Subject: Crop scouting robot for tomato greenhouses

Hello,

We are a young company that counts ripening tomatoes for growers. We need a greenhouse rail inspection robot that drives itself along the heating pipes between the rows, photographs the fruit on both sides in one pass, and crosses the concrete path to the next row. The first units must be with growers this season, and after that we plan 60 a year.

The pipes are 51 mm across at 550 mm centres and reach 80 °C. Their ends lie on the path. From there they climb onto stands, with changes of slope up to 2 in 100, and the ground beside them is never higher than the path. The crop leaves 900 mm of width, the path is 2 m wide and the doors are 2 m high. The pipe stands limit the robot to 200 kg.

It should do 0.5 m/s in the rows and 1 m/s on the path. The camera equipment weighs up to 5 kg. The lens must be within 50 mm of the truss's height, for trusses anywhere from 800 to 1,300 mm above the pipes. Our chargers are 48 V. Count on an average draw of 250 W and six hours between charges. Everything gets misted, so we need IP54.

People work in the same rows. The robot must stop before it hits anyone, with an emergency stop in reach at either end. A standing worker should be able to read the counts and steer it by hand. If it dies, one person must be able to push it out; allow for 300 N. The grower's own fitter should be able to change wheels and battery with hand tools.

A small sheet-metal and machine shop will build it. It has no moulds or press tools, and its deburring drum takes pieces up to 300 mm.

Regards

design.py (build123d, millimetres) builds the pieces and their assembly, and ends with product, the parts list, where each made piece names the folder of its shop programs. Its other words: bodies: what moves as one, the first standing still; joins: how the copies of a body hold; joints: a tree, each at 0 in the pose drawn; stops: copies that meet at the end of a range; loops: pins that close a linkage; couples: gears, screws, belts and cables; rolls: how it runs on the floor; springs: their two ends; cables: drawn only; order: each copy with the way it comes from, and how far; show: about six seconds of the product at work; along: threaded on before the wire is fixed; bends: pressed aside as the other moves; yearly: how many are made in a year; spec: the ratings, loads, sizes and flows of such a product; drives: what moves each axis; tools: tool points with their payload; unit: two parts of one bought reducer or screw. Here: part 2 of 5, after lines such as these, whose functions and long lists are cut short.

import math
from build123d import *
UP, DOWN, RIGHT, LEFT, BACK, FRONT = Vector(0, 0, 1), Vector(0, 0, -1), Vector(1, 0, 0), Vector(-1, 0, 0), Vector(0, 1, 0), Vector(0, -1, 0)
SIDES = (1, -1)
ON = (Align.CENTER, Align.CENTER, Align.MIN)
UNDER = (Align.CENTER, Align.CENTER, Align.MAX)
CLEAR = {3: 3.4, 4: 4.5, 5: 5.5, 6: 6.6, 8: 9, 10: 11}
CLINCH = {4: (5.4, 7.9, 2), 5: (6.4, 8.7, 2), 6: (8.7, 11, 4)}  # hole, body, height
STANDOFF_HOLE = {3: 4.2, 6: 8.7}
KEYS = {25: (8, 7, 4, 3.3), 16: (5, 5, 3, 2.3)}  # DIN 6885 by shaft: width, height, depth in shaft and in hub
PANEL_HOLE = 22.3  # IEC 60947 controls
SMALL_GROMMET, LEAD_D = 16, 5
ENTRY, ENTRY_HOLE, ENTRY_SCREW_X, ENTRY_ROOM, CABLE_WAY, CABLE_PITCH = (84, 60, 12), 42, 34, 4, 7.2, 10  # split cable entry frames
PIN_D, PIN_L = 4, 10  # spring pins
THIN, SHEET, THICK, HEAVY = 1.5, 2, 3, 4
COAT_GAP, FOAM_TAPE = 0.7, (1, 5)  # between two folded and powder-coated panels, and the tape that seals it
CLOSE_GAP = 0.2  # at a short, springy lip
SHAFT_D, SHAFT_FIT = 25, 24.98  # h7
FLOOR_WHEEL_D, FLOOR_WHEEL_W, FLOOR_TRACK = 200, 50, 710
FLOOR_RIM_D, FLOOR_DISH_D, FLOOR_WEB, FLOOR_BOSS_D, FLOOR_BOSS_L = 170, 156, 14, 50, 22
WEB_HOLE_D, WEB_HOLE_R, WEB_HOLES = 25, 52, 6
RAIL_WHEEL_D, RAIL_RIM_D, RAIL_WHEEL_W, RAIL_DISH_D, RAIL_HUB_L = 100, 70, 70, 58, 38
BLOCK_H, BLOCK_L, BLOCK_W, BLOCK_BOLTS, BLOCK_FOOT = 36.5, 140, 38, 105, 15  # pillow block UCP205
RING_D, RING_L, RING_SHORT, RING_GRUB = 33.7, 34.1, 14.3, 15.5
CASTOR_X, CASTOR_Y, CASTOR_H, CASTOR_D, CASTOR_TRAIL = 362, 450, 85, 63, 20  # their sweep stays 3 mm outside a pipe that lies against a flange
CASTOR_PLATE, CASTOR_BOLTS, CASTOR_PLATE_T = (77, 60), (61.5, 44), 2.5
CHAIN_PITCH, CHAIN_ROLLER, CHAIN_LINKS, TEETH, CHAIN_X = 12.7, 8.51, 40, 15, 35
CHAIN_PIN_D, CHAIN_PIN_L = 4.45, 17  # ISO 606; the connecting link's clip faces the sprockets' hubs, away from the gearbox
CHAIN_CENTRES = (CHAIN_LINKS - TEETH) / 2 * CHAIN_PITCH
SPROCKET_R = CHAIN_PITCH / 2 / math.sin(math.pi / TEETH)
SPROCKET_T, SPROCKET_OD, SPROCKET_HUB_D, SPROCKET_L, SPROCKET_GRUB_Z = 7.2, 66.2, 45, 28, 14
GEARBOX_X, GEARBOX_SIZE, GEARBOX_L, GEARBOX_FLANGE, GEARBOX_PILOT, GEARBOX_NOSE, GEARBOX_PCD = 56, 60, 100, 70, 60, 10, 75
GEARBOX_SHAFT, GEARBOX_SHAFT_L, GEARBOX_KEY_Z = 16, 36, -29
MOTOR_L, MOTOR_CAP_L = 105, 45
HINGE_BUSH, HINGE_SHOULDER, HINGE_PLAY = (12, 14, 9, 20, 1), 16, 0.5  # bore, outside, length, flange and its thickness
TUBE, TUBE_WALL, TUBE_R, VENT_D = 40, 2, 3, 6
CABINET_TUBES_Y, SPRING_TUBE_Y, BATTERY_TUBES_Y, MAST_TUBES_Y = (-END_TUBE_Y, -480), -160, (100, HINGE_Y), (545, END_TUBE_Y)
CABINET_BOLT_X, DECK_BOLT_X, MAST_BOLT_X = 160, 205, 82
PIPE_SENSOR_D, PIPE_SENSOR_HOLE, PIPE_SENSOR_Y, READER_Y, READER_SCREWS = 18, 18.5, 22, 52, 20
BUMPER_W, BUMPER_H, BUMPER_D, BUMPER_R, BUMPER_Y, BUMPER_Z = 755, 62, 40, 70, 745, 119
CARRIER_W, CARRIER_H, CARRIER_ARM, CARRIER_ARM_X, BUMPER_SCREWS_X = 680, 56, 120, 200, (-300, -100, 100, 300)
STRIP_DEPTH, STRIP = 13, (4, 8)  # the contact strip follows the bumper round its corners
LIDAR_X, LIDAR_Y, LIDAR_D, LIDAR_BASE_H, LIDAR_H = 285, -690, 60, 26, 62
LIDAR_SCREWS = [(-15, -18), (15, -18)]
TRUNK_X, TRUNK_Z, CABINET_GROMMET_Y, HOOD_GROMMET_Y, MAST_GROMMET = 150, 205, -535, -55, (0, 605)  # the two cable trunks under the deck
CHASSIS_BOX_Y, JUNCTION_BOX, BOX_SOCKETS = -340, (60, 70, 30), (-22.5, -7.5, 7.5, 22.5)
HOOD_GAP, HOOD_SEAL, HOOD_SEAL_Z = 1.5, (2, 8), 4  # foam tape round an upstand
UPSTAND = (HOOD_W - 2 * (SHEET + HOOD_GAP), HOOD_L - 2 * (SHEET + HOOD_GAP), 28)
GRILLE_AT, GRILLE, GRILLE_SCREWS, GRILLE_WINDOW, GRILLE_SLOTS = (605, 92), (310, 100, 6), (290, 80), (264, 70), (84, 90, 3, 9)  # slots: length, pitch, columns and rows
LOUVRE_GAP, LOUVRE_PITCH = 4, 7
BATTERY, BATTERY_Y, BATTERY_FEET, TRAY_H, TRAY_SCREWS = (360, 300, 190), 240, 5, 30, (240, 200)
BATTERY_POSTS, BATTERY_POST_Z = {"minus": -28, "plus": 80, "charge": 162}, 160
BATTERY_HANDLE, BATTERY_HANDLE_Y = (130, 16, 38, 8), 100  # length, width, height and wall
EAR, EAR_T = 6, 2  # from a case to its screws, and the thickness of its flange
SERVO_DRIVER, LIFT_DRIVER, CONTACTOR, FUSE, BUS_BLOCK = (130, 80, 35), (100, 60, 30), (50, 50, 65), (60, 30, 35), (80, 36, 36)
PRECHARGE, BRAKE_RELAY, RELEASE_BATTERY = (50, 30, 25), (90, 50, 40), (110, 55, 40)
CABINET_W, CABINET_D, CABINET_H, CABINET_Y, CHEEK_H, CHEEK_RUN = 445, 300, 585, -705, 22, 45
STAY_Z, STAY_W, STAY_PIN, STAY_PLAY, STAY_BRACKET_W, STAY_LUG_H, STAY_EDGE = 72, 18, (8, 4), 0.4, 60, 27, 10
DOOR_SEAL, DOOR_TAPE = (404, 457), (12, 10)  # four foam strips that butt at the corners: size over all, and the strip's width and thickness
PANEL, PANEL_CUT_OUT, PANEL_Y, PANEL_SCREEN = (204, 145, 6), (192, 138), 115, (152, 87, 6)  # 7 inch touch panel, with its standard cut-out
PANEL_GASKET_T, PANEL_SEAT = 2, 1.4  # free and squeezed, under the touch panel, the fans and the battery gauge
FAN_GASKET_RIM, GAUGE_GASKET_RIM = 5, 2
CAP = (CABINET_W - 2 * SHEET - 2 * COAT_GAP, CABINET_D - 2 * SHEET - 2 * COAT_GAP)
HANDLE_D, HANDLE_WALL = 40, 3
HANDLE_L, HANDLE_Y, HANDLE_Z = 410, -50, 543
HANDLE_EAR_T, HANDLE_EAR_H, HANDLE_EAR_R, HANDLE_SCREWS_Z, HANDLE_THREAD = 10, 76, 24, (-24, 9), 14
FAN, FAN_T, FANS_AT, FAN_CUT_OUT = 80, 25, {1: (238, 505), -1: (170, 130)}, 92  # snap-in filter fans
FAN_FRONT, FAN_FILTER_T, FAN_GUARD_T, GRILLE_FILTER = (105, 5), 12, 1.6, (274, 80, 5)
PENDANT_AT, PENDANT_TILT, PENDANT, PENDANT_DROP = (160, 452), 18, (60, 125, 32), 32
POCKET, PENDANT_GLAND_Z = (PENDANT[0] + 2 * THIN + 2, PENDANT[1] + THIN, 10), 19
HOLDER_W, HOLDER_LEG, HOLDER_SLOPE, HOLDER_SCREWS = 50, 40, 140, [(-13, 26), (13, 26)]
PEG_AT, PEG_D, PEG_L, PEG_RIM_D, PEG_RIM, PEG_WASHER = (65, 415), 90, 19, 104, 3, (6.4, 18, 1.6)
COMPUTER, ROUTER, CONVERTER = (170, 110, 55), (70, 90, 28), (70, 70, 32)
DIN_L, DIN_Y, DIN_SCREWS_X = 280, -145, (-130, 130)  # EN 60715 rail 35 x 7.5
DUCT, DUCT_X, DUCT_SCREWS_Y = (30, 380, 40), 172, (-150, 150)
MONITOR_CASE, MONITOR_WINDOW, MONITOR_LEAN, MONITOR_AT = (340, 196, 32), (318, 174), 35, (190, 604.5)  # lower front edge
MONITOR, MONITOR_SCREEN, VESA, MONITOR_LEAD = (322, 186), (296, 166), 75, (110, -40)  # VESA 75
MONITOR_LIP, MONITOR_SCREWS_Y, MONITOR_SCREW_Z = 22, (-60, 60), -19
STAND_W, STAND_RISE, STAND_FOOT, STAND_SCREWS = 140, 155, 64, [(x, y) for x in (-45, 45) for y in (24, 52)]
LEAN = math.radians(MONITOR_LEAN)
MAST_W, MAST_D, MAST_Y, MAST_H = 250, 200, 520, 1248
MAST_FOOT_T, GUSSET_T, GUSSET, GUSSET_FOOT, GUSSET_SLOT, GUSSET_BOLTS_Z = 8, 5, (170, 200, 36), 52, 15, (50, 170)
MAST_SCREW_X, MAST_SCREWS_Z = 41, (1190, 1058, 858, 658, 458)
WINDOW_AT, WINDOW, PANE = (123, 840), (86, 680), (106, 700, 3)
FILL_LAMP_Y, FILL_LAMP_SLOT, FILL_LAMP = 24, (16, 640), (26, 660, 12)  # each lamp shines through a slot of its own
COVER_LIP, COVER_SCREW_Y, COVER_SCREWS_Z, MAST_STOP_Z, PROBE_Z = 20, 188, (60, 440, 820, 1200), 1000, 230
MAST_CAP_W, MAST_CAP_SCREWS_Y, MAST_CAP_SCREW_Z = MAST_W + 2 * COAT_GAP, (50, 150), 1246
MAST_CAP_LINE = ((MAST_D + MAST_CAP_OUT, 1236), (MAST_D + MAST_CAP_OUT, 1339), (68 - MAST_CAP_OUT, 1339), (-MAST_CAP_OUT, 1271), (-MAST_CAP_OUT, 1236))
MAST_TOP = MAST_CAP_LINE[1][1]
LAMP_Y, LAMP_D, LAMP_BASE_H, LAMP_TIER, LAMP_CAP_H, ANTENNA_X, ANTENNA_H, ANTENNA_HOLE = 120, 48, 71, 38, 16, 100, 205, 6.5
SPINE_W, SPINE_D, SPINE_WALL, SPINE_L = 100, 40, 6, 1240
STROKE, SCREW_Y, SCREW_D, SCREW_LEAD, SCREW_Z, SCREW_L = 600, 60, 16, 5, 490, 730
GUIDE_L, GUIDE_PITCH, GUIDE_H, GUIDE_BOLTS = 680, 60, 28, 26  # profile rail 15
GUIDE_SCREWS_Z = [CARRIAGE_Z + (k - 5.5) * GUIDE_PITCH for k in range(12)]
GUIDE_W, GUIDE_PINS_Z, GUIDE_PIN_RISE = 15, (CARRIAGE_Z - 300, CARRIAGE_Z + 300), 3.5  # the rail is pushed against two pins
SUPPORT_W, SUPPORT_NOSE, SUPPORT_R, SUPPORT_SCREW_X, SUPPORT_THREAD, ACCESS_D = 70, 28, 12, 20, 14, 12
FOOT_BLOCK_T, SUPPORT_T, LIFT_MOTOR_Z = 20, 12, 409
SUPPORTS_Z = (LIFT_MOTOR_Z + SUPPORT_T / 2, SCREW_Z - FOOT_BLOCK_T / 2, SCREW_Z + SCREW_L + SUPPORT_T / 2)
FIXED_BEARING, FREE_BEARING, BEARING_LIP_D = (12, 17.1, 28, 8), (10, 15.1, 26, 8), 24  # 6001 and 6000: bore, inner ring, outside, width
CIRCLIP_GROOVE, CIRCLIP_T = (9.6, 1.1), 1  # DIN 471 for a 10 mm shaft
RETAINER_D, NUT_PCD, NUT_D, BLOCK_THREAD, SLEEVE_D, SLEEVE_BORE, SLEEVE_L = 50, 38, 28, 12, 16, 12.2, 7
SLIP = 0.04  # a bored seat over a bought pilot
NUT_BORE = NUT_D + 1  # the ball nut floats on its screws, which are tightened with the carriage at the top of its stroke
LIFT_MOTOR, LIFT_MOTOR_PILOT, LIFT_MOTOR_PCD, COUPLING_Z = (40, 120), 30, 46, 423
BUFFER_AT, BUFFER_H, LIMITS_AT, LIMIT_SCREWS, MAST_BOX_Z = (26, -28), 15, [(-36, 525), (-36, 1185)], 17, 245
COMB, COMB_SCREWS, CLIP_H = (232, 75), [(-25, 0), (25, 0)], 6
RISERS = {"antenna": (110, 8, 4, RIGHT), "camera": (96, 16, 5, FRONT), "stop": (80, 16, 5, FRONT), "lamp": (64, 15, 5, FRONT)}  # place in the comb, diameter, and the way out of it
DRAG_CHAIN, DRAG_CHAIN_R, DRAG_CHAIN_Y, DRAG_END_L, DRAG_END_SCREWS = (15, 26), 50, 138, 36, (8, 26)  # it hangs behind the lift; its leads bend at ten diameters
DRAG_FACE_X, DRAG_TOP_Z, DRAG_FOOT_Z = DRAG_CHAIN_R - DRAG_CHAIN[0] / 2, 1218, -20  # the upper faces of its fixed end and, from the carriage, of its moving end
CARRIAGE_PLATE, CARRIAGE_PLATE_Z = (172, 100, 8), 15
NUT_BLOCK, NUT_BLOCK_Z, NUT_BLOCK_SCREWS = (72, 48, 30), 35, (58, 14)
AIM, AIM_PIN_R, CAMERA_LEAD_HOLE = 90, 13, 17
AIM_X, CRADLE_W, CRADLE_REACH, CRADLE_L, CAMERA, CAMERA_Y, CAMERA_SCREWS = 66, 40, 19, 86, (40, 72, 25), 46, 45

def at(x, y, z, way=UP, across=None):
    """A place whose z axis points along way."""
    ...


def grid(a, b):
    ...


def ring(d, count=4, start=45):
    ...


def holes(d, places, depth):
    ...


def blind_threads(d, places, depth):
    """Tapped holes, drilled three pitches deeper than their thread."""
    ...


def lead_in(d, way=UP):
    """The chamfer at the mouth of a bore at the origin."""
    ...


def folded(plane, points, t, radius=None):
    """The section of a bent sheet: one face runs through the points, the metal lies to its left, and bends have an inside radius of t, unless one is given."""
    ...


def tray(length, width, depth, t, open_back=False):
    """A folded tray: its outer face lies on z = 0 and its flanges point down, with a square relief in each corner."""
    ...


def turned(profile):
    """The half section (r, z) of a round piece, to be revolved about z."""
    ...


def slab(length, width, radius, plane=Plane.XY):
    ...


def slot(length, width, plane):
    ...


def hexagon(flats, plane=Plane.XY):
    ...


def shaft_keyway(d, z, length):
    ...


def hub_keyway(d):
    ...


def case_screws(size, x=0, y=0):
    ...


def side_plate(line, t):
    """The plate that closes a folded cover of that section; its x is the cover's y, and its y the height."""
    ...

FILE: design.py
def make_handle():
    with BuildPart() as tube:
        Cylinder(HANDLE_D / 2, HANDLE_L)
        Hole(HANDLE_D / 2 - HANDLE_WALL)
    return tube.part


def make_handle_ear():
    """The origin is on the handle's axis; the foot lies at +x."""
    foot, half = -HANDLE_Y, HANDLE_EAR_H / 2
    land = foot - 12
    tangent = math.atan2(half, land) + math.acos(HANDLE_EAR_R / math.hypot(land, half))
    x, y = HANDLE_EAR_R * math.cos(tangent), HANDLE_EAR_R * math.sin(tangent)
    with BuildPart() as ear:
        with BuildSketch():
            with BuildLine():
                Polyline((x, -y), (land, -half), (foot, -half), (foot, half), (land, half), (x, y))
                ThreePointArc((x, y), (-HANDLE_EAR_R, 0), (x, -y))
            make_face()
        extrude(amount=HANDLE_EAR_T / 2, both=True)
        blind_threads(6, [at(foot, z, 0, RIGHT) for z in HANDLE_SCREWS_Z], HANDLE_THREAD)
    return ear.part


def make_monitor_case():
    with BuildPart() as case:
        add(tray(*MONITOR_CASE, THIN))
        extrude(slab(*MONITOR_WINDOW, 2), -THIN, mode=Mode.SUBTRACT)
        holes(CLEAR[4], [at(s * MONITOR_CASE[0] / 2, y, MONITOR_SCREW_Z, RIGHT) for s in SIDES for y in MONITOR_SCREWS_Y], THIN)
    return case.part


def make_monitor_back():
    half, rear = MONITOR_CASE[0] / 2 - THIN - CLOSE_GAP, -MONITOR_CASE[2]
    with BuildPart() as back:
        extrude(folded(Plane.XZ, [(-half, rear + MONITOR_LIP), (-half, rear), (half, rear), (half, rear + MONITOR_LIP)], THIN), MONITOR_CASE[1] / 2 - THIN - 0.5, both=True)
        holes(CLEAR[4], [(x, y, rear) for x, y in grid(VESA, VESA)], THIN)
        holes(SMALL_GROMMET, [(*MONITOR_LEAD, rear)], THIN)
        holes(CLINCH[4][0], [at(s * half, y, MONITOR_SCREW_Z, RIGHT) for s in SIDES for y in MONITOR_SCREWS_Y], THIN)
    return back.part


def make_monitor_stand():
    slope, normal = Vector(0, math.sin(LEAN), math.cos(LEAN)), Vector(0, -math.cos(LEAN), math.sin(LEAN))
    middle = MONITOR_CASE[1] / 2 + (MONITOR_AT[1] - CABINET_H) / math.cos(LEAN) - MONITOR_CASE[2] * math.tan(LEAN)
    with BuildPart() as stand:
        extrude(folded(Plane.YZ, [(STAND_RISE * slope.Y, STAND_RISE * slope.Z), (0, 0), (STAND_FOOT, 0)], THICK), STAND_W / 2, both=True)
        holes(CLEAR[4], [at(*(slope * (middle + y) + RIGHT * x), normal) for x, y in grid(VESA, VESA)], THICK)
        holes(CLINCH[5][0], STAND_SCREWS, THICK)
    return stand.part


def make_pendant_holder():
    tilt = math.radians(PENDANT_TILT)
    out, low = HOLDER_SLOPE * math.sin(tilt), -HOLDER_SLOPE * math.cos(tilt)
    with BuildPart() as holder:  # its lower leg props it against the wall
        extrude(folded(Plane.XZ, [(0, HOLDER_LEG), (0, 0), (out, low), (CLOSE_GAP, low)], SHEET), HOLDER_W / 2, both=True)
        holes(CLEAR[4], [at(0, y, z, RIGHT) for y, z in HOLDER_SCREWS], SHEET)
    return holder.part


def make_pendant_pocket():
    """Its lips hold the pendant at both sides and underneath."""
    return tray(*POCKET, THIN, open_back=True)


def cord_peg_outline():
    drum, rim = PEG_D / 2, PEG_RIM_D / 2
    return [(drum, 0), (drum, PEG_L - PEG_RIM), (rim, PEG_L - PEG_RIM), (rim, PEG_L - 1), (rim - 1, PEG_L)]


def make_cord_peg():
    with BuildPart() as peg:
        revolve(turned([(0, 0), *cord_peg_outline(), (0, PEG_L)]), Axis.Z)
        Hole(CLEAR[6] / 2)
    return peg.part


# Mast


def make_mast_foot():
    with BuildPart() as foot:
        extrude(slab(MAST_W, MAST_D, 4, Plane.XY.shift_origin((0, MAST_D / 2))), MAST_FOOT_T)
        holes(CLEAR[10], [(s * MAST_BOLT_X, y - MAST_Y) for s in SIDES for y in MAST_TUBES_Y], MAST_FOOT_T)
        extrude(slab(ENTRY[0] + 2 * ENTRY_ROOM, ENTRY[1] + 2 * ENTRY_ROOM, 4, Plane.XY.shift_origin((MAST_GROMMET[0], MAST_GROMMET[1] - MAST_Y))), MAST_FOOT_T, mode=Mode.SUBTRACT)
    return foot.part


def make_right_gusset():
    """It is bolted to the spine first; the slots in its foot take up the spine's width. The origin lies under its bolts, in the face on the spine."""
    (base, height, top), axis = GUSSET, MAST_Y + SHEET + SPINE_D / 2
    with BuildPart() as gusset:
        extrude(folded(Plane.XZ, [(0, height), (0, 0), (GUSSET_FOOT, 0)], GUSSET_T, 1.5 * GUSSET_T), base, both=True)
        with BuildSketch(Plane.YZ):
            Polygon((-top / 2, 0), (base - top / 2, 0), (base - top / 2, 35), (top / 2, height), (-top / 2, height), align=None)
        extrude(amount=GUSSET_FOOT, mode=Mode.INTERSECT)
        holes(CLEAR[8], [at(0, 0, z, RIGHT) for z in GUSSET_BOLTS_Z], GUSSET_T)
        for y in MAST_TUBES_Y:
            extrude(slot(GUSSET_SLOT, CLEAR[10], Plane.XY.shift_origin((MAST_BOLT_X - SPINE_W / 2, y - axis))), GUSSET_T, mode=Mode.SUBTRACT)
    return gusset.part


def make_left_gusset():
    with BuildPart() as gusset:
        add(mirror(make_right_gusset(), Plane.YZ, mode=Mode.PRIVATE))
    return gusset.part


def spine_pins():
    """Two pins locate the screw's bearing blocks, and two the edge of the rail."""
    return [(0, z) for z in SUPPORTS_Z[1:]], [(-(GUIDE_W + PIN_D) / 2, z) for z in GUIDE_PINS_Z]


def spine_holes():
    """By face: diameter, whether it is tapped, and the places across and up from the deck."""
    supports = [(s * SUPPORT_SCREW_X, z) for s in SIDES for z in SUPPORTS_Z]
    small = [(0, z) for z in GUIDE_SCREWS_Z] + [(x, z + s * LIMIT_SCREWS) for x, z in LIMITS_AT for s in SIDES] + case_screws(JUNCTION_BOX, 0, MAST_BOX_Z)
    return {"rear": [(4, True, small), (CLEAR[6], False, supports), (PIN_D, False, sum(spine_pins(), []))],
            "front": [(4, True, [(s * MAST_SCREW_X, z) for s in SIDES for z in MAST_SCREWS_Z]), (ACCESS_D, False, supports)]}


def make_spine():
    with BuildPart() as spine:
        with BuildSketch(Plane((0, -SPINE_D / 2, MAST_FOOT_T))):
            Rectangle(SPINE_W, SPINE_D)
            Rectangle(SPINE_W - 2 * SPINE_WALL, SPINE_D - 2 * SPINE_WALL, mode=Mode.SUBTRACT)
        extrude(amount=SPINE_L)
        for face, y in (("rear", 0), ("front", -SPINE_D)):
            for d, _, points in spine_holes()[face]:
                holes(d, [at(x, y, z, BACK) for x, z in points], SPINE_WALL)
        holes(CLEAR[8], [at(0, -SPINE_D / 2, MAST_FOOT_T + z, RIGHT) for z in GUSSET_BOLTS_Z], SPINE_W)
    return spine.part


def support(t, pinned=True):
    """A block that stands off the spine; the origin is on the screw's axis, in the face that it is bored from."""
    with BuildPart() as block:
        with Locations((0, (SUPPORT_NOSE - SCREW_Y) / 2)):
            Box(SUPPORT_W, SUPPORT_NOSE + SCREW_Y, t, align=UNDER)
        fillet(block.edges().filter_by(Axis.Z).group_by(Axis.Y)[-1], SUPPORT_R)
        blind_threads(6, [at(s * SUPPORT_SCREW_X, -SCREW_Y, -t / 2, FRONT) for s in SIDES], SUPPORT_THREAD)
        if pinned:
            holes(PIN_D, [at(0, -SCREW_Y, -t / 2, FRONT)], PIN_L)
    return block.part


def make_screw_foot():
    with BuildPart() as block:
        add(support(FOOT_BLOCK_T))
        CounterBoreHole(BEARING_LIP_D / 2, FIXED_BEARING[2] / 2, 2 * FIXED_BEARING[3])
        lead_in(FIXED_BEARING[2])
        blind_threads(4, [*ring(NUT_PCD), BUFFER_AT], BLOCK_THREAD)
    return block.part


def make_screw_head():
    with BuildPart() as block:
        add(support(SUPPORT_T))
        Hole(FREE_BEARING[2] / 2)
        lead_in(FREE_BEARING[2])
        holes(4, [BUFFER_AT, *COMB_SCREWS], SUPPORT_T)
    return block.part


def make_lift_motor_mount():
    """It floats on its screws until the coupling has lined it up."""
    with BuildPart() as block:
        add(support(SUPPORT_T, pinned=False))
        Hole((LIFT_MOTOR_PILOT + SLIP) / 2)
        lead_in(LIFT_MOTOR_PILOT + SLIP)
        holes(CLEAR[4], ring(LIFT_MOTOR_PCD), SUPPORT_T)
    return block.part


def make_cable_comb():
    """The leads that rise in the mast snap into its keyholes; the origin is on the spine's rear face."""
    width, depth = COMB
    with BuildPart() as comb:
        with BuildSketch():
            with Locations((0, (depth + 1) / 2)):
                RectangleRounded(width, depth - 1, 3)
            for s in SIDES:
                for x, y, d, way in RISERS.values():
                    with Locations(Pos(s * x, y) * Rot(0, 0, math.degrees(math.atan2(way.Y, s * way.X)))):
                        Circle(d / 2 + 0.1, mode=Mode.SUBTRACT)
                        Rectangle(20, d - 0.8, align=(Align.MIN, Align.CENTER), mode=Mode.SUBTRACT)
        extrude(amount=THICK)
        holes(CLEAR[4], [(x, SCREW_Y + y) for x, y in COMB_SCREWS], THICK)
    return comb.part


def make_chain_hanger():
    """It lies on the comb, under the same screws, and holds the fixed end of the energy chain; the origin is on the spine's rear face."""
    half, drop = DRAG_CHAIN[1] / 2, DRAG_TOP_Z - (SCREW_Z + SCREW_L + SUPPORT_T + THICK)
    front, rear, low, bend = SCREW_Y - 12, DRAG_CHAIN_Y + half, drop - DRAG_END_L, DRAG_FACE_X - 2 * THICK
    with BuildPart() as hanger:
        extrude(folded(Plane.XZ.offset(-DRAG_CHAIN_Y), [(DRAG_FACE_X, low), (DRAG_FACE_X, THICK), (bend - 10, THICK)], THICK), half, both=True)
        with BuildSketch():
            Polygon((-bend, front), (bend, front), (bend, rear), (12, rear), (12, SCREW_Y + 30), (-6, SCREW_Y + 12), (-bend, SCREW_Y + 12), align=None)
        extrude(amount=THICK)
        holes(CLEAR[4], [(x, SCREW_Y + y) for x, y in COMB_SCREWS], THICK)
        holes(CLINCH[4][0], [at(DRAG_FACE_X, DRAG_CHAIN_Y, drop - z, RIGHT) for z in DRAG_END_SCREWS], THICK)
    return hanger.part


def make_chain_bracket():
    """It sits under the nut block's screws and holds the moving end of the energy chain; the origin is on the spine's rear face, level with the carriage."""
    (width, depth, height), half = NUT_BLOCK, DRAG_CHAIN[1] / 2
    face, rear, low = GUIDE_H + CARRIAGE_PLATE[2] + depth, DRAG_CHAIN_Y + half, DRAG_FOOT_Z - DRAG_END_L
    with BuildPart() as bracket:
        extrude(folded(Plane.XY.offset(NUT_BLOCK_Z), [(-DRAG_FACE_X, rear), (-DRAG_FACE_X, face), (width / 2, face)], THICK), height)
        with Locations((-DRAG_FACE_X, rear, low)):
            Box(THICK, 2 * half, NUT_BLOCK_Z - low, align=(Align.MIN, Align.MAX, Align.MIN))
        holes(CLEAR[5], [at(x, face, NUT_BLOCK_Z + height / 2 + z, BACK) for x, z in grid(*NUT_BLOCK_SCREWS)], THICK)
        holes(CLINCH[4][0], [at(-DRAG_FACE_X, DRAG_CHAIN_Y, DRAG_FOOT_Z - z, RIGHT) for z in DRAG_END_SCREWS], THICK)
    return bracket.part


def make_bearing_retainer():
    with BuildPart() as retainer:
        Cylinder(RETAINER_D / 2, SHEET, align=ON)
        Hole(BEARING_LIP_D / 2)
        holes(CLEAR[4], ring(NUT_PCD), SHEET)
    return retainer.part


def make_lock_sleeve():
    with BuildPart() as sleeve:
        Cylinder(SLEEVE_D / 2, SLEEVE_L, align=ON)
        Hole(SLEEVE_BORE / 2)
    return sleeve.part


def make_nut_block():
    """The origin is on the screw's axis, in the face that rests on the nut's flange."""
    width, depth, height = NUT_BLOCK
    with BuildPart() as block:
        Box(width, depth, height, align=ON)
        chamfer(block.edges().filter_by(Axis.Z), 1)
        Hole(NUT_BORE / 2)
        lead_in(NUT_BORE, DOWN)
        blind_threads(5, [at(x, y, 0, DOWN) for x, y in ring(NUT_PCD)], BLOCK_THREAD)
        holes(CLEAR[5], [at(x, 0, height / 2 + z, BACK) for x, z in grid(*NUT_BLOCK_SCREWS)], depth)
    return block.part


def carriage_plate_threads():
    block = NUT_BLOCK_Z + NUT_BLOCK[2] / 2
    return [(x, block + y) for x, y in grid(*NUT_BLOCK_SCREWS)] + [(s * AIM_X, 0) for s in SIDES]


def make_carriage_plate():
    """The origin lies on the middle of the guide's carriage."""
    width, height, t = CARRIAGE_PLATE
    with BuildPart() as plate:
        extrude(slab(width, height, 10, Plane.XY.shift_origin((0, CARRIAGE_PLATE_Z))), t)
        holes(CLEAR[4], grid(GUIDE_BOLTS, GUIDE_BOLTS), t)
        holes(5, carriage_plate_threads(), t)
        holes(PIN_D, [(s * (AIM_X - AIM_PIN_R), 0) for s in SIDES], t)
    return plate.part


def make_camera_cradle():
    with BuildPart() as cradle:
        extrude(folded(Plane.XZ, [(0, 0), (CRADLE_REACH, 0), (CRADLE_REACH, CRADLE_L)], THICK), CRADLE_W / 2, both=True)
        Cylinder(CRADLE_W / 2, THICK, arc_size=180, rotation=(0, 0, 90), align=(Align.CENTER, Align.MIN, Align.MIN))
        holes(CLEAR[5], [(0, 0)], THICK)
        with BuildSketch():  # the stop pin runs in this slot
            SlotArc(Edge.make_circle(AIM_PIN_R, start_angle=180 - AIM, end_angle=180 + AIM), PIN_D + 0.4)
        extrude(amount=THICK, dir=UP, mode=Mode.SUBTRACT)
        holes(CAMERA_LEAD_HOLE, [at(CRADLE_REACH, 0, CAMERA_Y, RIGHT)], THICK)
        holes(CLEAR[3], [at(CRADLE_REACH, 0, CAMERA_Y + s * CAMERA_SCREWS / 2, RIGHT) for s in SIDES], THICK)
    return cradle.part


def make_mast_shell():
    half = MAST_W / 2
    with BuildPart() as shell:
        extrude(folded(Plane.XY.offset(MAST_FOOT_T), [(-half, MAST_D), (-half, 0), (half, 0), (half, MAST_D)], SHEET), MAST_H)
        extrude(slab(*WINDOW, 12, Plane.YZ.shift_origin((0, *WINDOW_AT))), half, both=True, mode=Mode.SUBTRACT)
        extrude(slab(*FILL_LAMP_SLOT, 4, Plane.YZ.shift_origin((0, FILL_LAMP_Y, WINDOW_AT[1]))), half, both=True, mode=Mode.SUBTRACT)
        holes(CLEAR[4], [at(s * MAST_SCREW_X, 0, z, FRONT) for s in SIDES for z in MAST_SCREWS_Z], SHEET)
        holes(CLEAR[4], [at(0, COVER_SCREW_Y, z, RIGHT) for z in COVER_SCREWS_Z], half)
        holes(CLINCH[4][0], [at(0, y, MAST_CAP_SCREW_Z, RIGHT) for y in MAST_CAP_SCREWS_Y], half)
    return shell.part


def make_window():
    with BuildPart() as pane:
        extrude(slab(*PANE[:2], 10), PANE[2])
    return pane.part


def make_mast_cover():
    half, lip = MAST_W / 2 - SHEET - COAT_GAP, MAST_D - COVER_LIP
    with BuildPart() as cover:
        extrude(folded(Plane.XY.offset(MAST_FOOT_T), [(half, lip), (half, MAST_D), (-half, MAST_D), (-half, lip)], SHEET), MAST_H)
        holes(CLINCH[4][0], [at(0, COVER_SCREW_Y, z, RIGHT) for z in COVER_SCREWS_Z], half)
        holes(PANEL_HOLE, [at(0, MAST_D, z, BACK) for z in (MAST_STOP_Z, PROBE_Z)], SHEET)
    return cover.part


def make_mast_cap():
    with BuildPart() as cap:
        extrude(folded(Plane.YZ, [(y, z - MAST_TOP) for y, z in MAST_CAP_LINE], SHEET), MAST_CAP_W / 2, both=True)
        holes(PANEL_HOLE, [(0, LAMP_Y)], SHEET)
        holes(ANTENNA_HOLE, [(s * ANTENNA_X, LAMP_Y) for s in SIDES], SHEET)
    return cap.part


def make_mast_cap_side():
    with BuildPart() as side:
        extrude(side_plate([(y, z - MAST_TOP) for y, z in MAST_CAP_LINE], SHEET), SHEET)
        holes(CLEAR[4], [(y, MAST_CAP_SCREW_Z - MAST_TOP) for y in MAST_CAP_SCREWS_Y], SHEET)
    return side.part


# Standard fasteners


def shank(d, length):
    tip = min(0.12 * d, 0.6)
    return [(0, -length), (d / 2 - tip, -length), (d / 2, tip - length), (d / 2, 0)]


def make_button_screw(d, length):
    head, height, key = {3: (5.7, 1.65, 2), 4: (7.6, 2.2, 2.5), 5: (9.5, 2.75, 3), 6: (10.5, 3.3, 4), 8: (14, 4.4, 5)}[d]
    with BuildPart() as screw:
        with BuildSketch(Plane.XZ):
            with BuildLine():
                Polyline((0.62 * key, height), (0, height), *shank(d, length), (head / 2, 0), (head / 2, 0.15 * height))
                RadiusArc((head / 2, 0.15 * height), (0.62 * key, height), -0.6 * head)
            make_face()
        revolve(axis=Axis.Z)
        extrude(hexagon(key, Plane.XY.offset(height)), -0.6 * height, mode=Mode.SUBTRACT)
    return screw.part


def make_cap_screw(d, length):
    head, key = {4: (7, 3), 5: (8.5, 4), 6: (10, 5), 8: (13, 6)}[d]
    with BuildPart() as screw:
        revolve(turned([*shank(d, length), (head / 2, 0), (head / 2, 0.9 * d), (head / 2 - 0.1 * d, d), (0, d)]), Axis.Z)
        extrude(hexagon(key, Plane.XY.offset(d)), -0.55 * d, mode=Mode.SUBTRACT)
    return screw.part


def make_flange_bolt(length):
    d, flange, flats, height = 10, 22.3, 15, 9.2
    with BuildPart() as bolt:
        revolve(turned([*shank(d, length), (flange / 2, 0), (flange / 2, 1.3), (flats / 2 - 0.5, 2.8), (0, 2.8)]), Axis.Z)
        extrude(hexagon(flats), height)
    return bolt.part


def make_set_screw(d, length):
    with BuildPart() as screw:
        revolve(turned([*shank(d, length), (0, 0)]), Axis.Z)
        extrude(hexagon(d / 2), -0.39 * d, mode=Mode.SUBTRACT)
    return screw.part


def make_nut(d, flats, height):
    edge = min(0.06 * flats, height / 4)
    with BuildPart() as nut:
        extrude(hexagon(flats), height)
        revolve(turned([(d / 2, 0), (flats / 2, 0), (0.6 * flats, edge), (0.6 * flats, height - edge), (flats / 2, height), (d / 2, height)]), Axis.Z, mode=Mode.INTERSECT)
    return nut.part


def make_lock_nut(d):
    flats, body, height = {6: (10, 5.2, 7), 8: (13, 6.8, 9.2)}[d]
    with BuildPart() as nut:
        add(make_nut(d, flats, body))
        revolve(turned([(d / 2, body), (0.47 * flats, body), (0.4 * flats, height), (d / 2, height)]), Axis.Z)
    return nut.part


def make_shoulder_screw():
    d, length = STAY_PIN
    with BuildPart() as screw:
        revolve(turned([*shank(6, 12), (d / 2, 0), (d / 2, length), (6.5, length), (6.5, length + 5), (0, length + 5)]), Axis.Z)
        extrude(hexagon(4, Plane.XY.offset(length + 5)), -3, mode=Mode.SUBTRACT)
    return screw.part


def make_ring(bore, outside, width):
    with BuildPart() as sleeve:
        Cylinder(outside / 2, width, align=ON)
        Hole(bore / 2)
    return sleeve.part


def make_inner_ring(bearing):
    bore, land, _, width = bearing
    return make_ring(bore, land, width)


def make_outer_ring(bearing):
    _, land, outside, width = bearing
    with BuildPart() as outer:
        Cylinder(outside / 2, width, align=ON)
        chamfer(outer.edges().filter_by(GeomType.CIRCLE), 0.3)
        Hole(land / 2 + 0.05)
    return outer.part


def make_spring_pin():
    with BuildPart() as pin:
        Cylinder(PIN_D / 2 + 0.02, PIN_L, align=ON)  # as fitted: it is 4.5 across when free
        chamfer(pin.edges().filter_by(GeomType.CIRCLE), 0.3)
        Hole(PIN_D / 2 - 0.8)
        Box(0.2, PIN_D, PIN_L, align=(Align.CENTER, Align.MIN, Align.MIN), mode=Mode.SUBTRACT)
    return pin.part


def make_standoff(d, length):
    return make_ring(d, STANDOFF_HOLE[d], length)

def make_clinch_nut(d):
    hole, body, height = CLINCH[d]
    with BuildPart() as nut:
        revolve(turned([(d / 2, -0.9), (hole / 2, -0.9), (hole / 2, 0), (body / 2, 0), (body / 2, height), (d / 2, height)]), Axis.Z)
    return nut.part


def make_key(shaft, length):
    width, height, *_ = KEYS[shaft]
    with BuildPart() as key:
        extrude(slot(length, width, Plane.XY), height)
        chamfer(key.faces().filter_by(Axis.Z).edges(), 0.3)
    return key.part


def make_grommet(panel, leads=1):
    """It is slit, so that it goes on a lead that has its plugs."""
    hole = SMALL_GROMMET
    bore, groove, flange, lip = leads * LEAD_D / 2, hole / 2, hole / 2 + 3, hole / 2 + 0.5 + hole / 20
    with BuildPart() as grommet:
        revolve(turned([(bore, 2), (flange - 1, 2), (flange, 0), (groove, 0), (groove, -panel), (lip, -panel), (lip - 1, -panel - 2), (bore, -panel - 2)]), Axis.Z)
    return grommet.part


def make_cable_entry():
    """One half of a frame that closes round the laid cables; its slit rubber insert takes eight."""
    length, width, height = ENTRY
    with BuildPart() as half:
        with BuildSketch():  # each insert suits its cable, and unused ways are plugged
            RectangleRounded(length, width, 6)
            Rectangle(length, width, align=(Align.MAX, Align.CENTER), mode=Mode.SUBTRACT)
            with Locations((CABLE_PITCH, 0)):
                with GridLocations(CABLE_PITCH, CABLE_PITCH, 2, 4):
                    Circle(CABLE_WAY / 2, mode=Mode.SUBTRACT)
            with GridLocations(0, CABLE_PITCH, 1, 4):
                Rectangle(3 * CABLE_PITCH, 0.4, mode=Mode.SUBTRACT)
        extrude(amount=height)
        holes(CLEAR[4], [(ENTRY_SCREW_X, 0)], height)
    return half.part


def foam_loop(size, tape, radius):
    t, height = tape
    with BuildPart() as seal:
        with BuildSketch():
            RectangleRounded(size[0] + 2 * t, size[1] + 2 * t, radius + t)
            if radius:
                RectangleRounded(*size, radius, mode=Mode.SUBTRACT)
            else:
                Rectangle(*size, mode=Mode.SUBTRACT)
        extrude(amount=height)
    return seal.part


def make_hood_seal():
    return foam_loop(UPSTAND[:2], HOOD_SEAL, 0)


def make_cap_seal():
    return foam_loop(CAP, FOAM_TAPE, SHEET)


def make_mast_seal():
    return foam_loop([side + 2 * (COAT_GAP - FOAM_TAPE[0]) for side in (MAST_W, MAST_D)], FOAM_TAPE, 0)


def make_cover_seal():
    with BuildPart() as seal:
        Box(*FOAM_TAPE, MAST_H, align=(Align.MIN, Align.CENTER, Align.MIN))
    return seal.part


def make_door_seal(length):
    """A strip along y, stuck down on z = 0."""
    with BuildPart() as seal:
        Box(DOOR_TAPE[0], length, DOOR_TAPE[1], align=ON)
    return seal.part


def make_tube_plug():
    bore = TUBE - 2 * TUBE_WALL
    with BuildPart() as plug:
        extrude(slab(TUBE, TUBE, TUBE_R + 1), 4)
        fillet(plug.faces().sort_by(Axis.Z)[-1].edges(), 2)
        extrude(slab(bore - 2.4, bore - 2.4, 1), -13)
        for z in (-4, -8, -12):  # the ribs as fitted: they are 1 mm larger when free
            extrude(slab(bore + 0.06, bore + 0.06, 1.5, Plane.XY.offset(z)), 1)
        Box(bore - 5.6, bore - 5.6, 13, align=UNDER, mode=Mode.SUBTRACT)
    return plug.part


def make_circlip():
    groove, lug, gap = CIRCLIP_GROOVE[0] / 2, 3.3, 2.4
    with BuildPart() as clip:
        with BuildSketch():
            with Locations((0, 0.4)):
                Circle(groove + 1.4)
            with Locations((0, -groove - 0.5)):
                RectangleRounded(gap + 6, 2 * lug - 2, 1)
            Circle(groove, mode=Mode.SUBTRACT)
            Rectangle(gap, groove + 2 * lug, align=(Align.CENTER, Align.MAX), mode=Mode.SUBTRACT)
            with Locations(*[(s * 2.7, -6) for s in SIDES]):
                Circle(0.75, mode=Mode.SUBTRACT)
        extrude(amount=CIRCLIP_T)
    return clip.part


def make_pivot_screw():
    with BuildPart() as screw:
        revolve(turned([(0, -10), (1.6, -10), (2, -9.6), (2, -3.5), (2.5, -3.5), (2.5, 0), (4.25, 0), (4.25, 4), (0, 4)]), Axis.Z)
        extrude(hexagon(4, Plane.XY.offset(4)), -2.5, mode=Mode.SUBTRACT)
    return screw.part


# Bought running gear


def make_pillow_block():
    hub = 34.5
    with BuildPart() as housing:
        extrude(slab(BLOCK_L, BLOCK_W, 11), BLOCK_FOOT)
        with BuildSketch(Plane.XZ):
            with Locations((0, BLOCK_H)):
                Circle(hub)
            Polygon((-hub - 3, 7), (hub + 3, 7), (hub, BLOCK_H), (-hub, BLOCK_H), align=None)
        extrude(amount=12, both=True)
        with Locations(Pos(0, 0, BLOCK_H) * Rot(0, 40, 0)):  # grease nipple
            Cylinder(3, hub + 7, align=ON)
        with Locations(at(0, 0, BLOCK_H, BACK)):  # the insert's outer ring and seals
            Cylinder(26, 30, mode=Mode.SUBTRACT)
            Cylinder(26, 17)
            Cylinder(RING_D / 2 + 0.05, 30, mode=Mode.SUBTRACT)
        for s in SIDES:
            extrude(slot(18, 13, Plane.XY.shift_origin((s * BLOCK_BOLTS / 2, 0))), BLOCK_FOOT, mode=Mode.SUBTRACT)
    return housing.part


def grub_places(radius):
    return [Pos(0, -RING_GRUB, BLOCK_H) * Rot(0, turn, 0) * Pos(0, 0, radius) for turn in (-60, 60)]


def make_pillow_block_ring():
    with BuildPart() as inner:
        with Locations(at(0, RING_SHORT, BLOCK_H, FRONT)):
            add(make_ring(SHAFT_D, RING_D, RING_L))
        holes(6, grub_places(RING_D / 2), 6)
    return inner.part


def sprocket_grubs(bore):
    """One set screw on the key and one on the shaft: each with the radius that its tip bears on."""
    _, height, depth, _ = KEYS[bore]
    return [(RIGHT, bore / 2 - depth + height), (BACK, bore / 2)]


def make_sprocket(bore):
    half, tip, root, hub = SPROCKET_T / 2, SPROCKET_OD / 2, SPROCKET_OD / 2 - CHAIN_PITCH / 2, SPROCKET_HUB_D / 2
    seat, flare = 0.505 * CHAIN_ROLLER, math.radians(25)
    with BuildPart() as sprocket:
        revolve(turned([(bore / 2, -half), (root, -half), (tip, 1.6 - half), (tip, half - 1.6), (root, half), (hub, half), (hub, SPROCKET_L - half), (bore / 2, SPROCKET_L - half)]), Axis.Z)
        with BuildSketch(mode=Mode.PRIVATE) as gap:
            x, y = SPROCKET_R - seat * math.sin(flare), seat * math.cos(flare)
            with BuildLine():
                ThreePointArc((x, y), (SPROCKET_R - seat, 0), (x, -y))
                Polyline((x, -y), (x + 5, -y - 5 * math.tan(flare)), (x + 5, y + 5 * math.tan(flare)), (x, y))
            make_face()
        with BuildSketch():
            with PolarLocations(0, TEETH):
                add(gap.sketch)
        extrude(amount=half, both=True, mode=Mode.SUBTRACT)
        hub_keyway(bore)
        holes(6, [at(*(way * hub + UP * SPROCKET_GRUB_Z), way) for way, _ in sprocket_grubs(bore)], hub - 4)
    return sprocket.part


def make_chain():
    """Round a sprocket at the origin and one on +x."""
    run, step = CHAIN_CENTRES / CHAIN_PITCH, 360 / TEETH
    half = [Vector(k * CHAIN_PITCH, SPROCKET_R) if k < run else Vector(CHAIN_CENTRES, 0) + Vector(0, SPROCKET_R).rotate(Axis.Z, (run - k) * step) for k in range(CHAIN_LINKS // 2)]
    pins = half + [Vector(CHAIN_CENTRES, 0) - p for p in half]
    links = [Location((p + q) / 2, (0, 0, math.degrees(math.atan2(q.Y - p.Y, q.X - p.X)))) for p, q in zip(pins, pins[1:] + pins[:1])]
    inner, outer, plate = 3.9, 5.65, 1.55
    with BuildPart() as chain:
        with BuildSketch():
            with Locations(*pins):
                Circle(CHAIN_ROLLER / 2)
        extrude(amount=inner, both=True)
        with BuildSketch(Plane.XY.offset(inner), Plane.XY.offset(-outer)):
            with Locations(*links[::2]):
                SlotCenterToCenter(CHAIN_PITCH, 11.8)
        extrude(amount=outer - inner)
        with BuildSketch(Plane.XY.offset(outer), Plane.XY.offset(-outer - plate)):
            with Locations(*links[1::2]):
                SlotCenterToCenter(CHAIN_PITCH, 10.5)
        extrude(amount=plate)
        with Locations(*pins):
            Cylinder(CHAIN_PIN_D / 2, CHAIN_PIN_L)
    return chain.part


def make_gearbox():
    """The face that it is mounted by lies on z = 0, and the motor at +z."""
    with BuildPart() as case:
        extrude(slab(GEARBOX_FLANGE, GEARBOX_FLANGE, 6), 14)
        Cylinder(GEARBOX_SIZE / 2 - 0.5, GEARBOX_L, align=ON)
        extrude(slab(GEARBOX_SIZE, GEARBOX_SIZE, 3, Plane.XY.offset(GEARBOX_L)), -26)
        Cylinder(GEARBOX_PILOT / 2, GEARBOX_NOSE, align=UNDER)
        revolve(turned([(0, -GEARBOX_NOSE), (GEARBOX_SHAFT / 2 + 0.05, -GEARBOX_NOSE), (GEARBOX_SHAFT / 2 + 0.05, 20), (22, 20), (22, 52), (4.05, 52), (4.05, GEARBOX_L), (0, GEARBOX_L)]), Axis.Z, mode=Mode.SUBTRACT)
        holes(5, ring(GEARBOX_PCD), 12)
    return case.part


def make_gearbox_output():
    end = -GEARBOX_NOSE - GEARBOX_SHAFT_L
    with BuildPart() as output:
        revolve(turned([(0, end), (GEARBOX_SHAFT / 2 - 0.5, end), (GEARBOX_SHAFT / 2, end + 0.5), (GEARBOX_SHAFT / 2, 20.1), (21.5, 20.1), (21.5, 51.9), (0, 51.9)]), Axis.Z)
        shaft_keyway(GEARBOX_SHAFT, GEARBOX_KEY_Z, 25)
    return output.part


def servo_case(size, length, rotor, shaft):
    with BuildPart() as case:
        Box(size, size, length, align=ON)
        chamfer(case.edges().filter_by(Axis.Z), size / 10)
        revolve(turned([(0, 0), (shaft / 2 + 0.05, 0), (shaft / 2 + 0.05, 14), (rotor / 2 + 0.5, 14), (rotor / 2 + 0.5, length - 14), (shaft / 2 + 0.05, length - 14), (shaft / 2 + 0.05, length), (0, length)]), Axis.Z, mode=Mode.SUBTRACT)
    return case.part


def make_drive_motor():
    with BuildPart() as case:
        add(servo_case(GEARBOX_SIZE, MOTOR_L, 30, 8))
        with Locations(at(0, GEARBOX_SIZE / 2, MOTOR_L - 15, BACK)):  # socket for power and brake
            Cylinder(9, 8, align=ON)
    return case.part


def make_drive_encoder():
    """The cover over the motor's brake and encoder."""
    with BuildPart() as cover:
        extrude(slab(GEARBOX_SIZE - 1, GEARBOX_SIZE - 1, 10), MOTOR_CAP_L)
        chamfer(cover.faces().sort_by(Axis.Z)[-1].edges(), 2)
        Cylinder(20.5, MOTOR_CAP_L - 6, align=ON, mode=Mode.SUBTRACT)
        with Locations(at(0, GEARBOX_SIZE / 2 - 1, MOTOR_CAP_L - 20, BACK)):
            Cylinder(7, 9, align=ON)
    return cover.part


def make_drive_rotor():
    """Sun shaft, magnets, brake disc and encoder disc."""
    end = MOTOR_L
    with BuildPart() as rotor:
        revolve(turned([(0, 52.1 - GEARBOX_L), (4, 52.1 - GEARBOX_L), (4, 14.1), (15, 14.1), (15, end - 14.1), (4, end - 14.1), (4, end + 6), (20, end + 6), (20, end + 12),
                        (4, end + 12), (4, end + 30), (17, end + 30), (17, end + 32), (0, end + 32)]), Axis.Z)
    return rotor.part


def make_floor_wheel_hub():
    bore, boss, dish, rim = SHAFT_D / 2, FLOOR_BOSS_D / 2, FLOOR_DISH_D / 2, FLOOR_RIM_D / 2
    back, web, face = FLOOR_BOSS_L, FLOOR_BOSS_L + FLOOR_WEB, FLOOR_BOSS_L + FLOOR_WHEEL_W
    with BuildPart() as hub:
        revolve(turned([(boss - 1, 0), (boss, 1), (boss, back), (rim, back), (rim, face), (dish + 1, face), (dish, face - 1), (dish, web), (bore, web), (bore, 1), (bore + 1, 0)]), Axis.Z)
        holes(WEB_HOLE_D, [(x, y, web) for x, y in ring(2 * WEB_HOLE_R, WEB_HOLES, 30)], FLOOR_WEB)
        hub_keyway(SHAFT_D)
    return hub.part


def make_rail_wheel_hub():
    bore, dish, rim, back = SHAFT_D / 2, RAIL_DISH_D / 2, RAIL_RIM_D / 2, RAIL_HUB_L - RAIL_WHEEL_W
    with BuildPart() as hub:
        revolve(turned([(rim, RAIL_HUB_L), (rim, back), (dish + 1, back), (dish, back + 1), (dish, 0), (bore + 1, 0), (bore, 1), (bore, RAIL_HUB_L)]), Axis.Z)
        hub_keyway(SHAFT_D)
    return hub.part


def tyre(rim, outside, width, edge):
    with BuildPart() as band:
        Cylinder(outside / 2, width, align=ON)
        fillet(band.edges().filter_by(GeomType.CIRCLE), edge)
        Cylinder(rim / 2, width, align=ON, mode=Mode.SUBTRACT)
    return band.part


def make_tyre():
    return tyre(FLOOR_RIM_D, FLOOR_WHEEL_D, FLOOR_WHEEL_W, 6)


def make_rail_tread():
    return tyre(RAIL_RIM_D, RAIL_WHEEL_D, RAIL_WHEEL_W, 3)


def make_hinge_bush():
    """The flange stands on z = 0."""
    bore, outside, length, flange, t = HINGE_BUSH
    with BuildPart() as bush:
        revolve(turned([(bore / 2 + 0.02, t), (flange / 2, t), (flange / 2, 0), (outside / 2, 0), (outside / 2, t - length + 0.8), (outside / 2 - 0.5, t - length), (bore / 2 + 0.02, t - length)]), Axis.Z)
    return bush.part


def make_hinge_screw():
    """The end of its shoulder lies on z = 0."""
    r, top = HINGE_BUSH[0] / 2 - 0.01, HINGE_SHOULDER + 8
    with BuildPart() as screw:
        revolve(turned([*shank(10, 16), (r - 0.4, 0), (r, 0.4), (r, HINGE_SHOULDER), (9, HINGE_SHOULDER), (9, top - 0.7), (8.3, top), (0, top)]), Axis.Z)
        extrude(hexagon(6, Plane.XY.offset(top)), -5, mode=Mode.SUBTRACT)
    return screw.part


def make_castor_plate():
    with BuildPart() as plate:
        extrude(slab(*CASTOR_PLATE, 6), -CASTOR_PLATE_T)
        holes(CLEAR[6], grid(*CASTOR_BOLTS), CASTOR_PLATE_T)
        revolve(turned([(0, -2), (18, -2), (23, -6.9), (5, -6.9), (5, -14.1), (7.5, -14.1), (5, -16.5), (0, -16.5)]), Axis.Z)  # upper race and king pin
    return plate.part


def make_castor_fork():
    axle = CASTOR_D / 2 - CASTOR_H
    with BuildPart() as fork:
        extrude(folded(Plane.YZ, [(16.5, axle - 11), (16.5, -11.5), (-16.5, -11.5), (-16.5, axle - 11)], CASTOR_PLATE_T), CASTOR_D, both=True)
        with BuildSketch(Plane.XZ):
            Polygon((25, -10), (-25, -10), (-25, -20), (-CASTOR_TRAIL - 11, axle), (-CASTOR_TRAIL - 6, axle - 10), (-CASTOR_TRAIL + 7, axle - 10), (25, -20), align=None)
        extrude(amount=CASTOR_D, both=True, mode=Mode.INTERSECT)
        revolve(turned([(0, -11.5), (25, -11.5), (23, -7), (0, -7)]), Axis.Z)  # lower race
        Cylinder(5.1, 40, mode=Mode.SUBTRACT)
        with Locations(at(-CASTOR_TRAIL, 0, axle, BACK)):  # riveted axle
            Cylinder(4, 33)
    return fork.part


def make_castor_wheel():
    with BuildPart() as wheel:
        Cylinder(CASTOR_D / 2, 22)
        fillet(wheel.edges().filter_by(GeomType.CIRCLE), 4)
        with Locations((0, 0, 12), (0, 0, -12)):
            Cylinder(21, 15, mode=Mode.SUBTRACT)
        Cylinder(9, 27.6)
        Hole(4.1)
    return wheel.part


def contact_strip():
    with BuildSketch() as strip:
        with Locations((0, 2 * BUMPER_R - BUMPER_D)):
            for depth, mode in ((STRIP_DEPTH, Mode.ADD), (STRIP_DEPTH + STRIP[0], Mode.SUBTRACT)):
                RectangleRounded(BUMPER_W - 2 * depth, 4 * BUMPER_R - 2 * depth, BUMPER_R - depth, mode=mode)
        with Locations((0, BUMPER_R - BUMPER_D - 5)):
            Rectangle(BUMPER_W, BUMPER_W, align=(Align.CENTER, Align.MIN), mode=Mode.SUBTRACT)
    return strip.sketch


def make_bumper():
    """The back lies on y = 0."""
    with BuildPart() as bumper:
        extrude(slab(BUMPER_W, 4 * BUMPER_R, BUMPER_R, Plane.XY.shift_origin((0, 2 * BUMPER_R - BUMPER_D))), BUMPER_H / 2, both=True)
        fillet(bumper.faces().filter_by(Axis.Z).edges(), 7)
        with Locations((0, BUMPER_R - BUMPER_D, 0)):
            Box(2 * BUMPER_W, BUMPER_W, 2 * BUMPER_H, align=(Align.CENTER, Align.MIN, Align.CENTER), mode=Mode.SUBTRACT)
        Box(CARRIER_W + 10, BUMPER_W, 2 * BUMPER_H, align=(Align.CENTER, Align.MIN, Align.CENTER), mode=Mode.SUBTRACT)
        Box(CARRIER_W - 20, 28, 36, align=(Align.CENTER, Align.MAX, Align.CENTER), mode=Mode.SUBTRACT)  # chamber of the contact strip
        extrude(contact_strip(), STRIP[1] / 2, both=True, mode=Mode.SUBTRACT)
    return bumper.part


def make_bumper_rail():
    with BuildPart() as rail:
        Box(CARRIER_W - 20, 10, 36, align=(Align.CENTER, Align.MAX, Align.CENTER))
        Box(CARRIER_W - 80, BUMPER_D - STRIP_DEPTH, STRIP[1], align=(Align.CENTER, Align.MAX, Align.CENTER))
        extrude(contact_strip(), STRIP[1] / 2, both=True)
        holes(6, [at(x, 0, 0, BACK) for x in BUMPER_SCREWS_X], 12)
    return rail.part


def make_pipe_sensor():
    with BuildPart() as sensor:
        revolve(turned([(0, -30), (8, -30), (8, -24), (PIPE_SENSOR_D / 2, -24), (PIPE_SENSOR_D / 2, 22), (5, 22), (4, 32), (0, 32)]), Axis.Z)
    return sensor.part


def make_tag_reader():
    with BuildPart() as reader:
        extrude(slab(80, 80, 8), -26)
        chamfer(reader.faces().sort_by(Axis.Z)[0].edges(), 2)
        holes(4, [(0, s * READER_SCREWS) for s in SIDES], 10)
    return reader.part


def make_lidar_base():
    with BuildPart() as base:
        Cylinder(LIDAR_D / 2, LIDAR_BASE_H, align=ON)
        chamfer(base.edges().filter_by(GeomType.CIRCLE), 1)
        holes(3, LIDAR_SCREWS, 8)
    return base.part


def make_lidar_head():
    with BuildPart() as head:
        revolve(turned([(0, LIDAR_BASE_H), (LIDAR_D / 2 - 1, LIDAR_BASE_H), (LIDAR_D / 2 - 2, LIDAR_H - 3), (LIDAR_D / 2 - 5, LIDAR_H), (0, LIDAR_H)]), Axis.Z)
    return head.part


# Bought electrics


def flanged_case(size, fins=0):
    """A case that stands on z = 0, with a screw flange at each end."""
    length, width, height = size
    with BuildPart() as case:
        extrude(slab(length + 4 * EAR, width, 3), EAR_T)
        extrude(slab(length, width, 2), height)
        holes(CLEAR[4], case_screws(size), EAR_T)
        if fins:
            with Locations((0, 0, height)):
                with GridLocations((length - 12) / fins, 0, fins, 1):
                    Box((length - 12) / fins - 3, width, height / 2.5, mode=Mode.SUBTRACT)
    return case.part


def with_sockets(case, size, xs, socket=(14, 5, 12), sides=SIDES):
    """The case with a row of plug sockets on each long side, or on one."""
    with BuildPart() as unit:
        add(case)
        with Locations(*[(x, s * (size[1] + socket[1]) / 2, size[2] / 2) for x in xs for s in sides]):
            Box(*socket)
    return unit.part


def make_servo_driver():
    length, width, height = SERVO_DRIVER
    with BuildPart() as driver:
        add(with_sockets(flanged_case(SERVO_DRIVER, 9), SERVO_DRIVER, (-40, 0, 40), (24, 5, 12)))
        with Locations(*[(s * (length + 5) / 2, width / 2 - 15, height / 2) for s in SIDES]):  # sockets for torque off and the brake's supply
            Box(5, 20, 12)
    return driver.part


def make_lift_driver():
    return with_sockets(flanged_case(LIFT_DRIVER, 7), LIFT_DRIVER, (-30, 0, 30), (20, 5, 12))


def make_computer():
    return with_sockets(flanged_case(COMPUTER, 13), COMPUTER, range(-72, 73, 24), sides=(1,))


def make_router():
    return with_sockets(flanged_case(ROUTER), ROUTER, (-28, -14, 0, 14, 28), (11, 5, 12))


def make_converter_12_v():
    return with_sockets(flanged_case(CONVERTER, 6), CONVERTER, (-20, 0, 20))


def make_junction_box():
    return with_sockets(flanged_case(JUNCTION_BOX), JUNCTION_BOX, BOX_SOCKETS, (11, 5, 12))


def make_brake_relay():
    return with_sockets(flanged_case(BRAKE_RELAY), BRAKE_RELAY, (-30, -10, 10, 30))


def make_release_battery():
    return with_sockets(flanged_case(RELEASE_BATTERY), RELEASE_BATTERY, (40,), sides=(1,))


def make_precharge_module():
    return with_sockets(flanged_case(PRECHARGE), PRECHARGE, (-12, 12))


def with_studs(size, xs):
    with BuildPart() as unit:
        add(flanged_case(size))
        with Locations(*[(x, 0, size[2]) for x in xs]):
            Cylinder(6, 6, align=ON)
    return unit.part


def make_contactor():
    return with_studs(CONTACTOR, (-14, 14))


def make_fuse_holder():
    return with_studs(FUSE, (-20, 20))


def make_bus_block():
    return with_studs(BUS_BLOCK, (-28, -10, 28))


def make_battery():
    length, width, height = BATTERY
    with BuildPart() as pack:
        extrude(slab(length, width, 6, Plane.XY.offset(BATTERY_FEET)), height)
        with GridLocations(length - 50, 0, 2, 1):
            Box(30, width - 20, BATTERY_FEET, align=ON)
        with Locations(*[at(x, -width / 2, BATTERY_POST_Z, FRONT) for x in BATTERY_POSTS.values()]):
            Cylinder(11, 12, align=ON)
        span, grip, rise, wall = BATTERY_HANDLE
        for s in SIDES:
            with BuildSketch(Plane((0, s * BATTERY_HANDLE_Y, BATTERY_FEET + height), RIGHT, FRONT)):
                RectangleRounded(span, 2 * rise, 2 * wall)
                RectangleRounded(span - 2 * wall, 2 * (rise - wall), wall, mode=Mode.SUBTRACT)
            extrude(amount=grip / 2, both=True)
    return pack.part


def make_din_rail():
    with BuildPart() as rail:
        extrude(folded(Plane.YZ, [(-17.5, 6.5), (-13.5, 6.5), (-13.5, 0), (13.5, 0), (13.5, 6.5), (17.5, 6.5)], 1), DIN_L / 2, both=True)
        holes(CLEAR[4], [(x, 0) for x in DIN_SCREWS_X], 1)
    return rail.part


def din_module(width, height, depth, poles):
    """A module that snaps on the rail, with its terminals on a step at each end."""
    with BuildPart() as module:
        with BuildSketch(Plane.YZ):
            half = [(17, 4), (height / 2, 4), (height / 2, 0.7 * depth), (height / 4, 0.7 * depth), (height / 4, depth)]
            catch = [(-17, 6.45), (-17.55, 6.45), (-17.55, 7.5), (17.55, 7.5), (17.55, 6.45), (17, 6.45)]
            Polygon(*half, *[(-y, z) for y, z in half[::-1]], *catch, align=None)
        extrude(amount=width / 2, both=True)
        with Locations((0, 0, 0.7 * depth)):
            with GridLocations(width / poles, 0.75 * height, poles, 2):
                Cylinder(2, 6, mode=Mode.SUBTRACT)
    return module.part


def make_circuit_breaker():
    return din_module(36, 80, 72, 2)


def make_converter_24_v():
    return din_module(40, 90, 90, 4)


def make_safety_relay():
    return din_module(45, 100, 105, 8)


def make_terminal_strip():
    return din_module(104, 56, 48, 20)


def make_wiring_duct():
    width, length, height = DUCT
    with BuildPart() as duct:
        Box(width, length, height, align=ON)
        with Locations((0, 0, 1.5)):
            Box(width - 3, length, height, align=ON, mode=Mode.SUBTRACT)
        with Locations((0, 0, 8)):
            with GridLocations(0, 20, 1, 18):
                Box(width, 9, height, align=ON, mode=Mode.SUBTRACT)
        holes(CLEAR[4], [(0, y) for y in DUCT_SCREWS_Y], 2)
    return duct.part


def make_fan():
    """It blows toward its struts, which lie on z = 0."""
    with BuildPart() as frame:
        extrude(slab(FAN, FAN, 4), FAN_T)
        Hole(FAN / 2 - 2)
        Cylinder(17, 3, align=ON)
        with PolarLocations(0, 2):
            Box(FAN - 2, 4, 3, align=ON)
        Box(4, FAN - 2, 3, align=ON)
    return frame.part


def louvres(length, t, rows, x=0):
    """Slots that rise at 45 degrees on their way in through a front of thickness t on z = 0, so that splashes run out again; y is up."""
    with BuildSketch(Plane.YZ.offset(x)) as slots:
        with GridLocations(LOUVRE_PITCH, 0, rows, 1):
            Polygon((t / 2, 0), (t / 2 + LOUVRE_GAP, 0), (LOUVRE_GAP - t / 2, t), (-t / 2, t), align=None)
    extrude(slots.sketch.moved(Pos(0, -LOUVRE_GAP / 2)), length / 2, both=True, mode=Mode.SUBTRACT)


def gasket_face(length, width, rim):
    with BuildSketch(mode=Mode.PRIVATE) as face:
        RectangleRounded(length + 2 * rim, width + 2 * rim, 2)
        Rectangle(length, width, mode=Mode.SUBTRACT)
    return face.sketch


def make_fan_gasket():
    with BuildPart() as gasket:
        extrude(gasket_face(FAN_CUT_OUT, FAN_CUT_OUT, FAN_GASKET_RIM), PANEL_GASKET_T)
    return gasket.part


def make_fan_filter():
    """The louvred front stands on z = 0; the filter's housing snaps into the wall."""
    (front, t), body = FAN_FRONT, FAN_CUT_OUT - 0.4
    with BuildPart() as housing:
        extrude(slab(front, front, 5), t)
        extrude(gasket_face(FAN_CUT_OUT, FAN_CUT_OUT, FAN_GASKET_RIM), PANEL_SEAT, mode=Mode.SUBTRACT)
        louvres(FAN - 4, t, 10)
        extrude(slab(body, body, 2), -FAN_FILTER_T)
        Box(FAN, FAN, FAN_FILTER_T - 4, align=UNDER, mode=Mode.SUBTRACT)
        holes(FAN - 4, [(0, 0, -FAN_FILTER_T)], 2)
        with Locations(*[(s * body / 2, y, -SHEET) for s in SIDES for y in (-25, 25)]):  # snap barbs
            Box(1.4, 12, 3, align=UNDER)
    return housing.part


def make_grille():
    length, pitch, columns, rows = GRILLE_SLOTS
    with BuildPart() as grille:
        extrude(slab(*GRILLE[:2], 6), GRILLE[2])
        for k in range(columns):
            louvres(length, GRILLE[2], rows, (k - (columns - 1) / 2) * pitch)
        holes(CLEAR[4], grid(*GRILLE_SCREWS), GRILLE[2])
    return grille.part


def make_fan_guard():
    with BuildPart() as guard:
        with BuildSketch():
            for radius in range(FAN // 2 - 4, 0, -7):
                Circle(radius)
                if radius > FAN_GUARD_T:
                    Circle(radius - FAN_GUARD_T, mode=Mode.SUBTRACT)
            for turn in (45, -45):
                Rectangle(1.3 * FAN, 2 * FAN_GUARD_T, rotation=turn)
        extrude(amount=FAN_GUARD_T)
    return guard.part


def make_cable_clip():
    with BuildPart() as clip:
        extrude(slab(16, 16, 2), 2)
        Box(9, 6, CLIP_H + 4.5, align=ON)
        holes(5.4, [at(0, 0, CLIP_H, BACK)], 6)
    return clip.part


def make_panel_gasket():
    with BuildPart() as gasket:
        with BuildSketch():
            RectangleRounded(PANEL[0] - 1, PANEL[1] - 1, 4)
            RectangleRounded(*PANEL_CUT_OUT, 1, mode=Mode.SUBTRACT)
        extrude(amount=PANEL_GASKET_T)
    return gasket.part


def make_grille_filter():
    with BuildPart() as mat:
        extrude(slab(*GRILLE_FILTER[:2], 5), GRILLE_FILTER[2])
    return mat.part


def make_fan_rotor():
    with BuildPart() as rotor:
        with Locations((0, 0, 3)):
            Cylinder(17, FAN_T - 4, align=ON)
        with Locations(*[Rot(0, 0, 360 * k / 7) * Pos(24, 0, 14) * Rot(50, 0, 0) for k in range(7)]):
            Box(24, 20, 1.2)
    return rotor.part
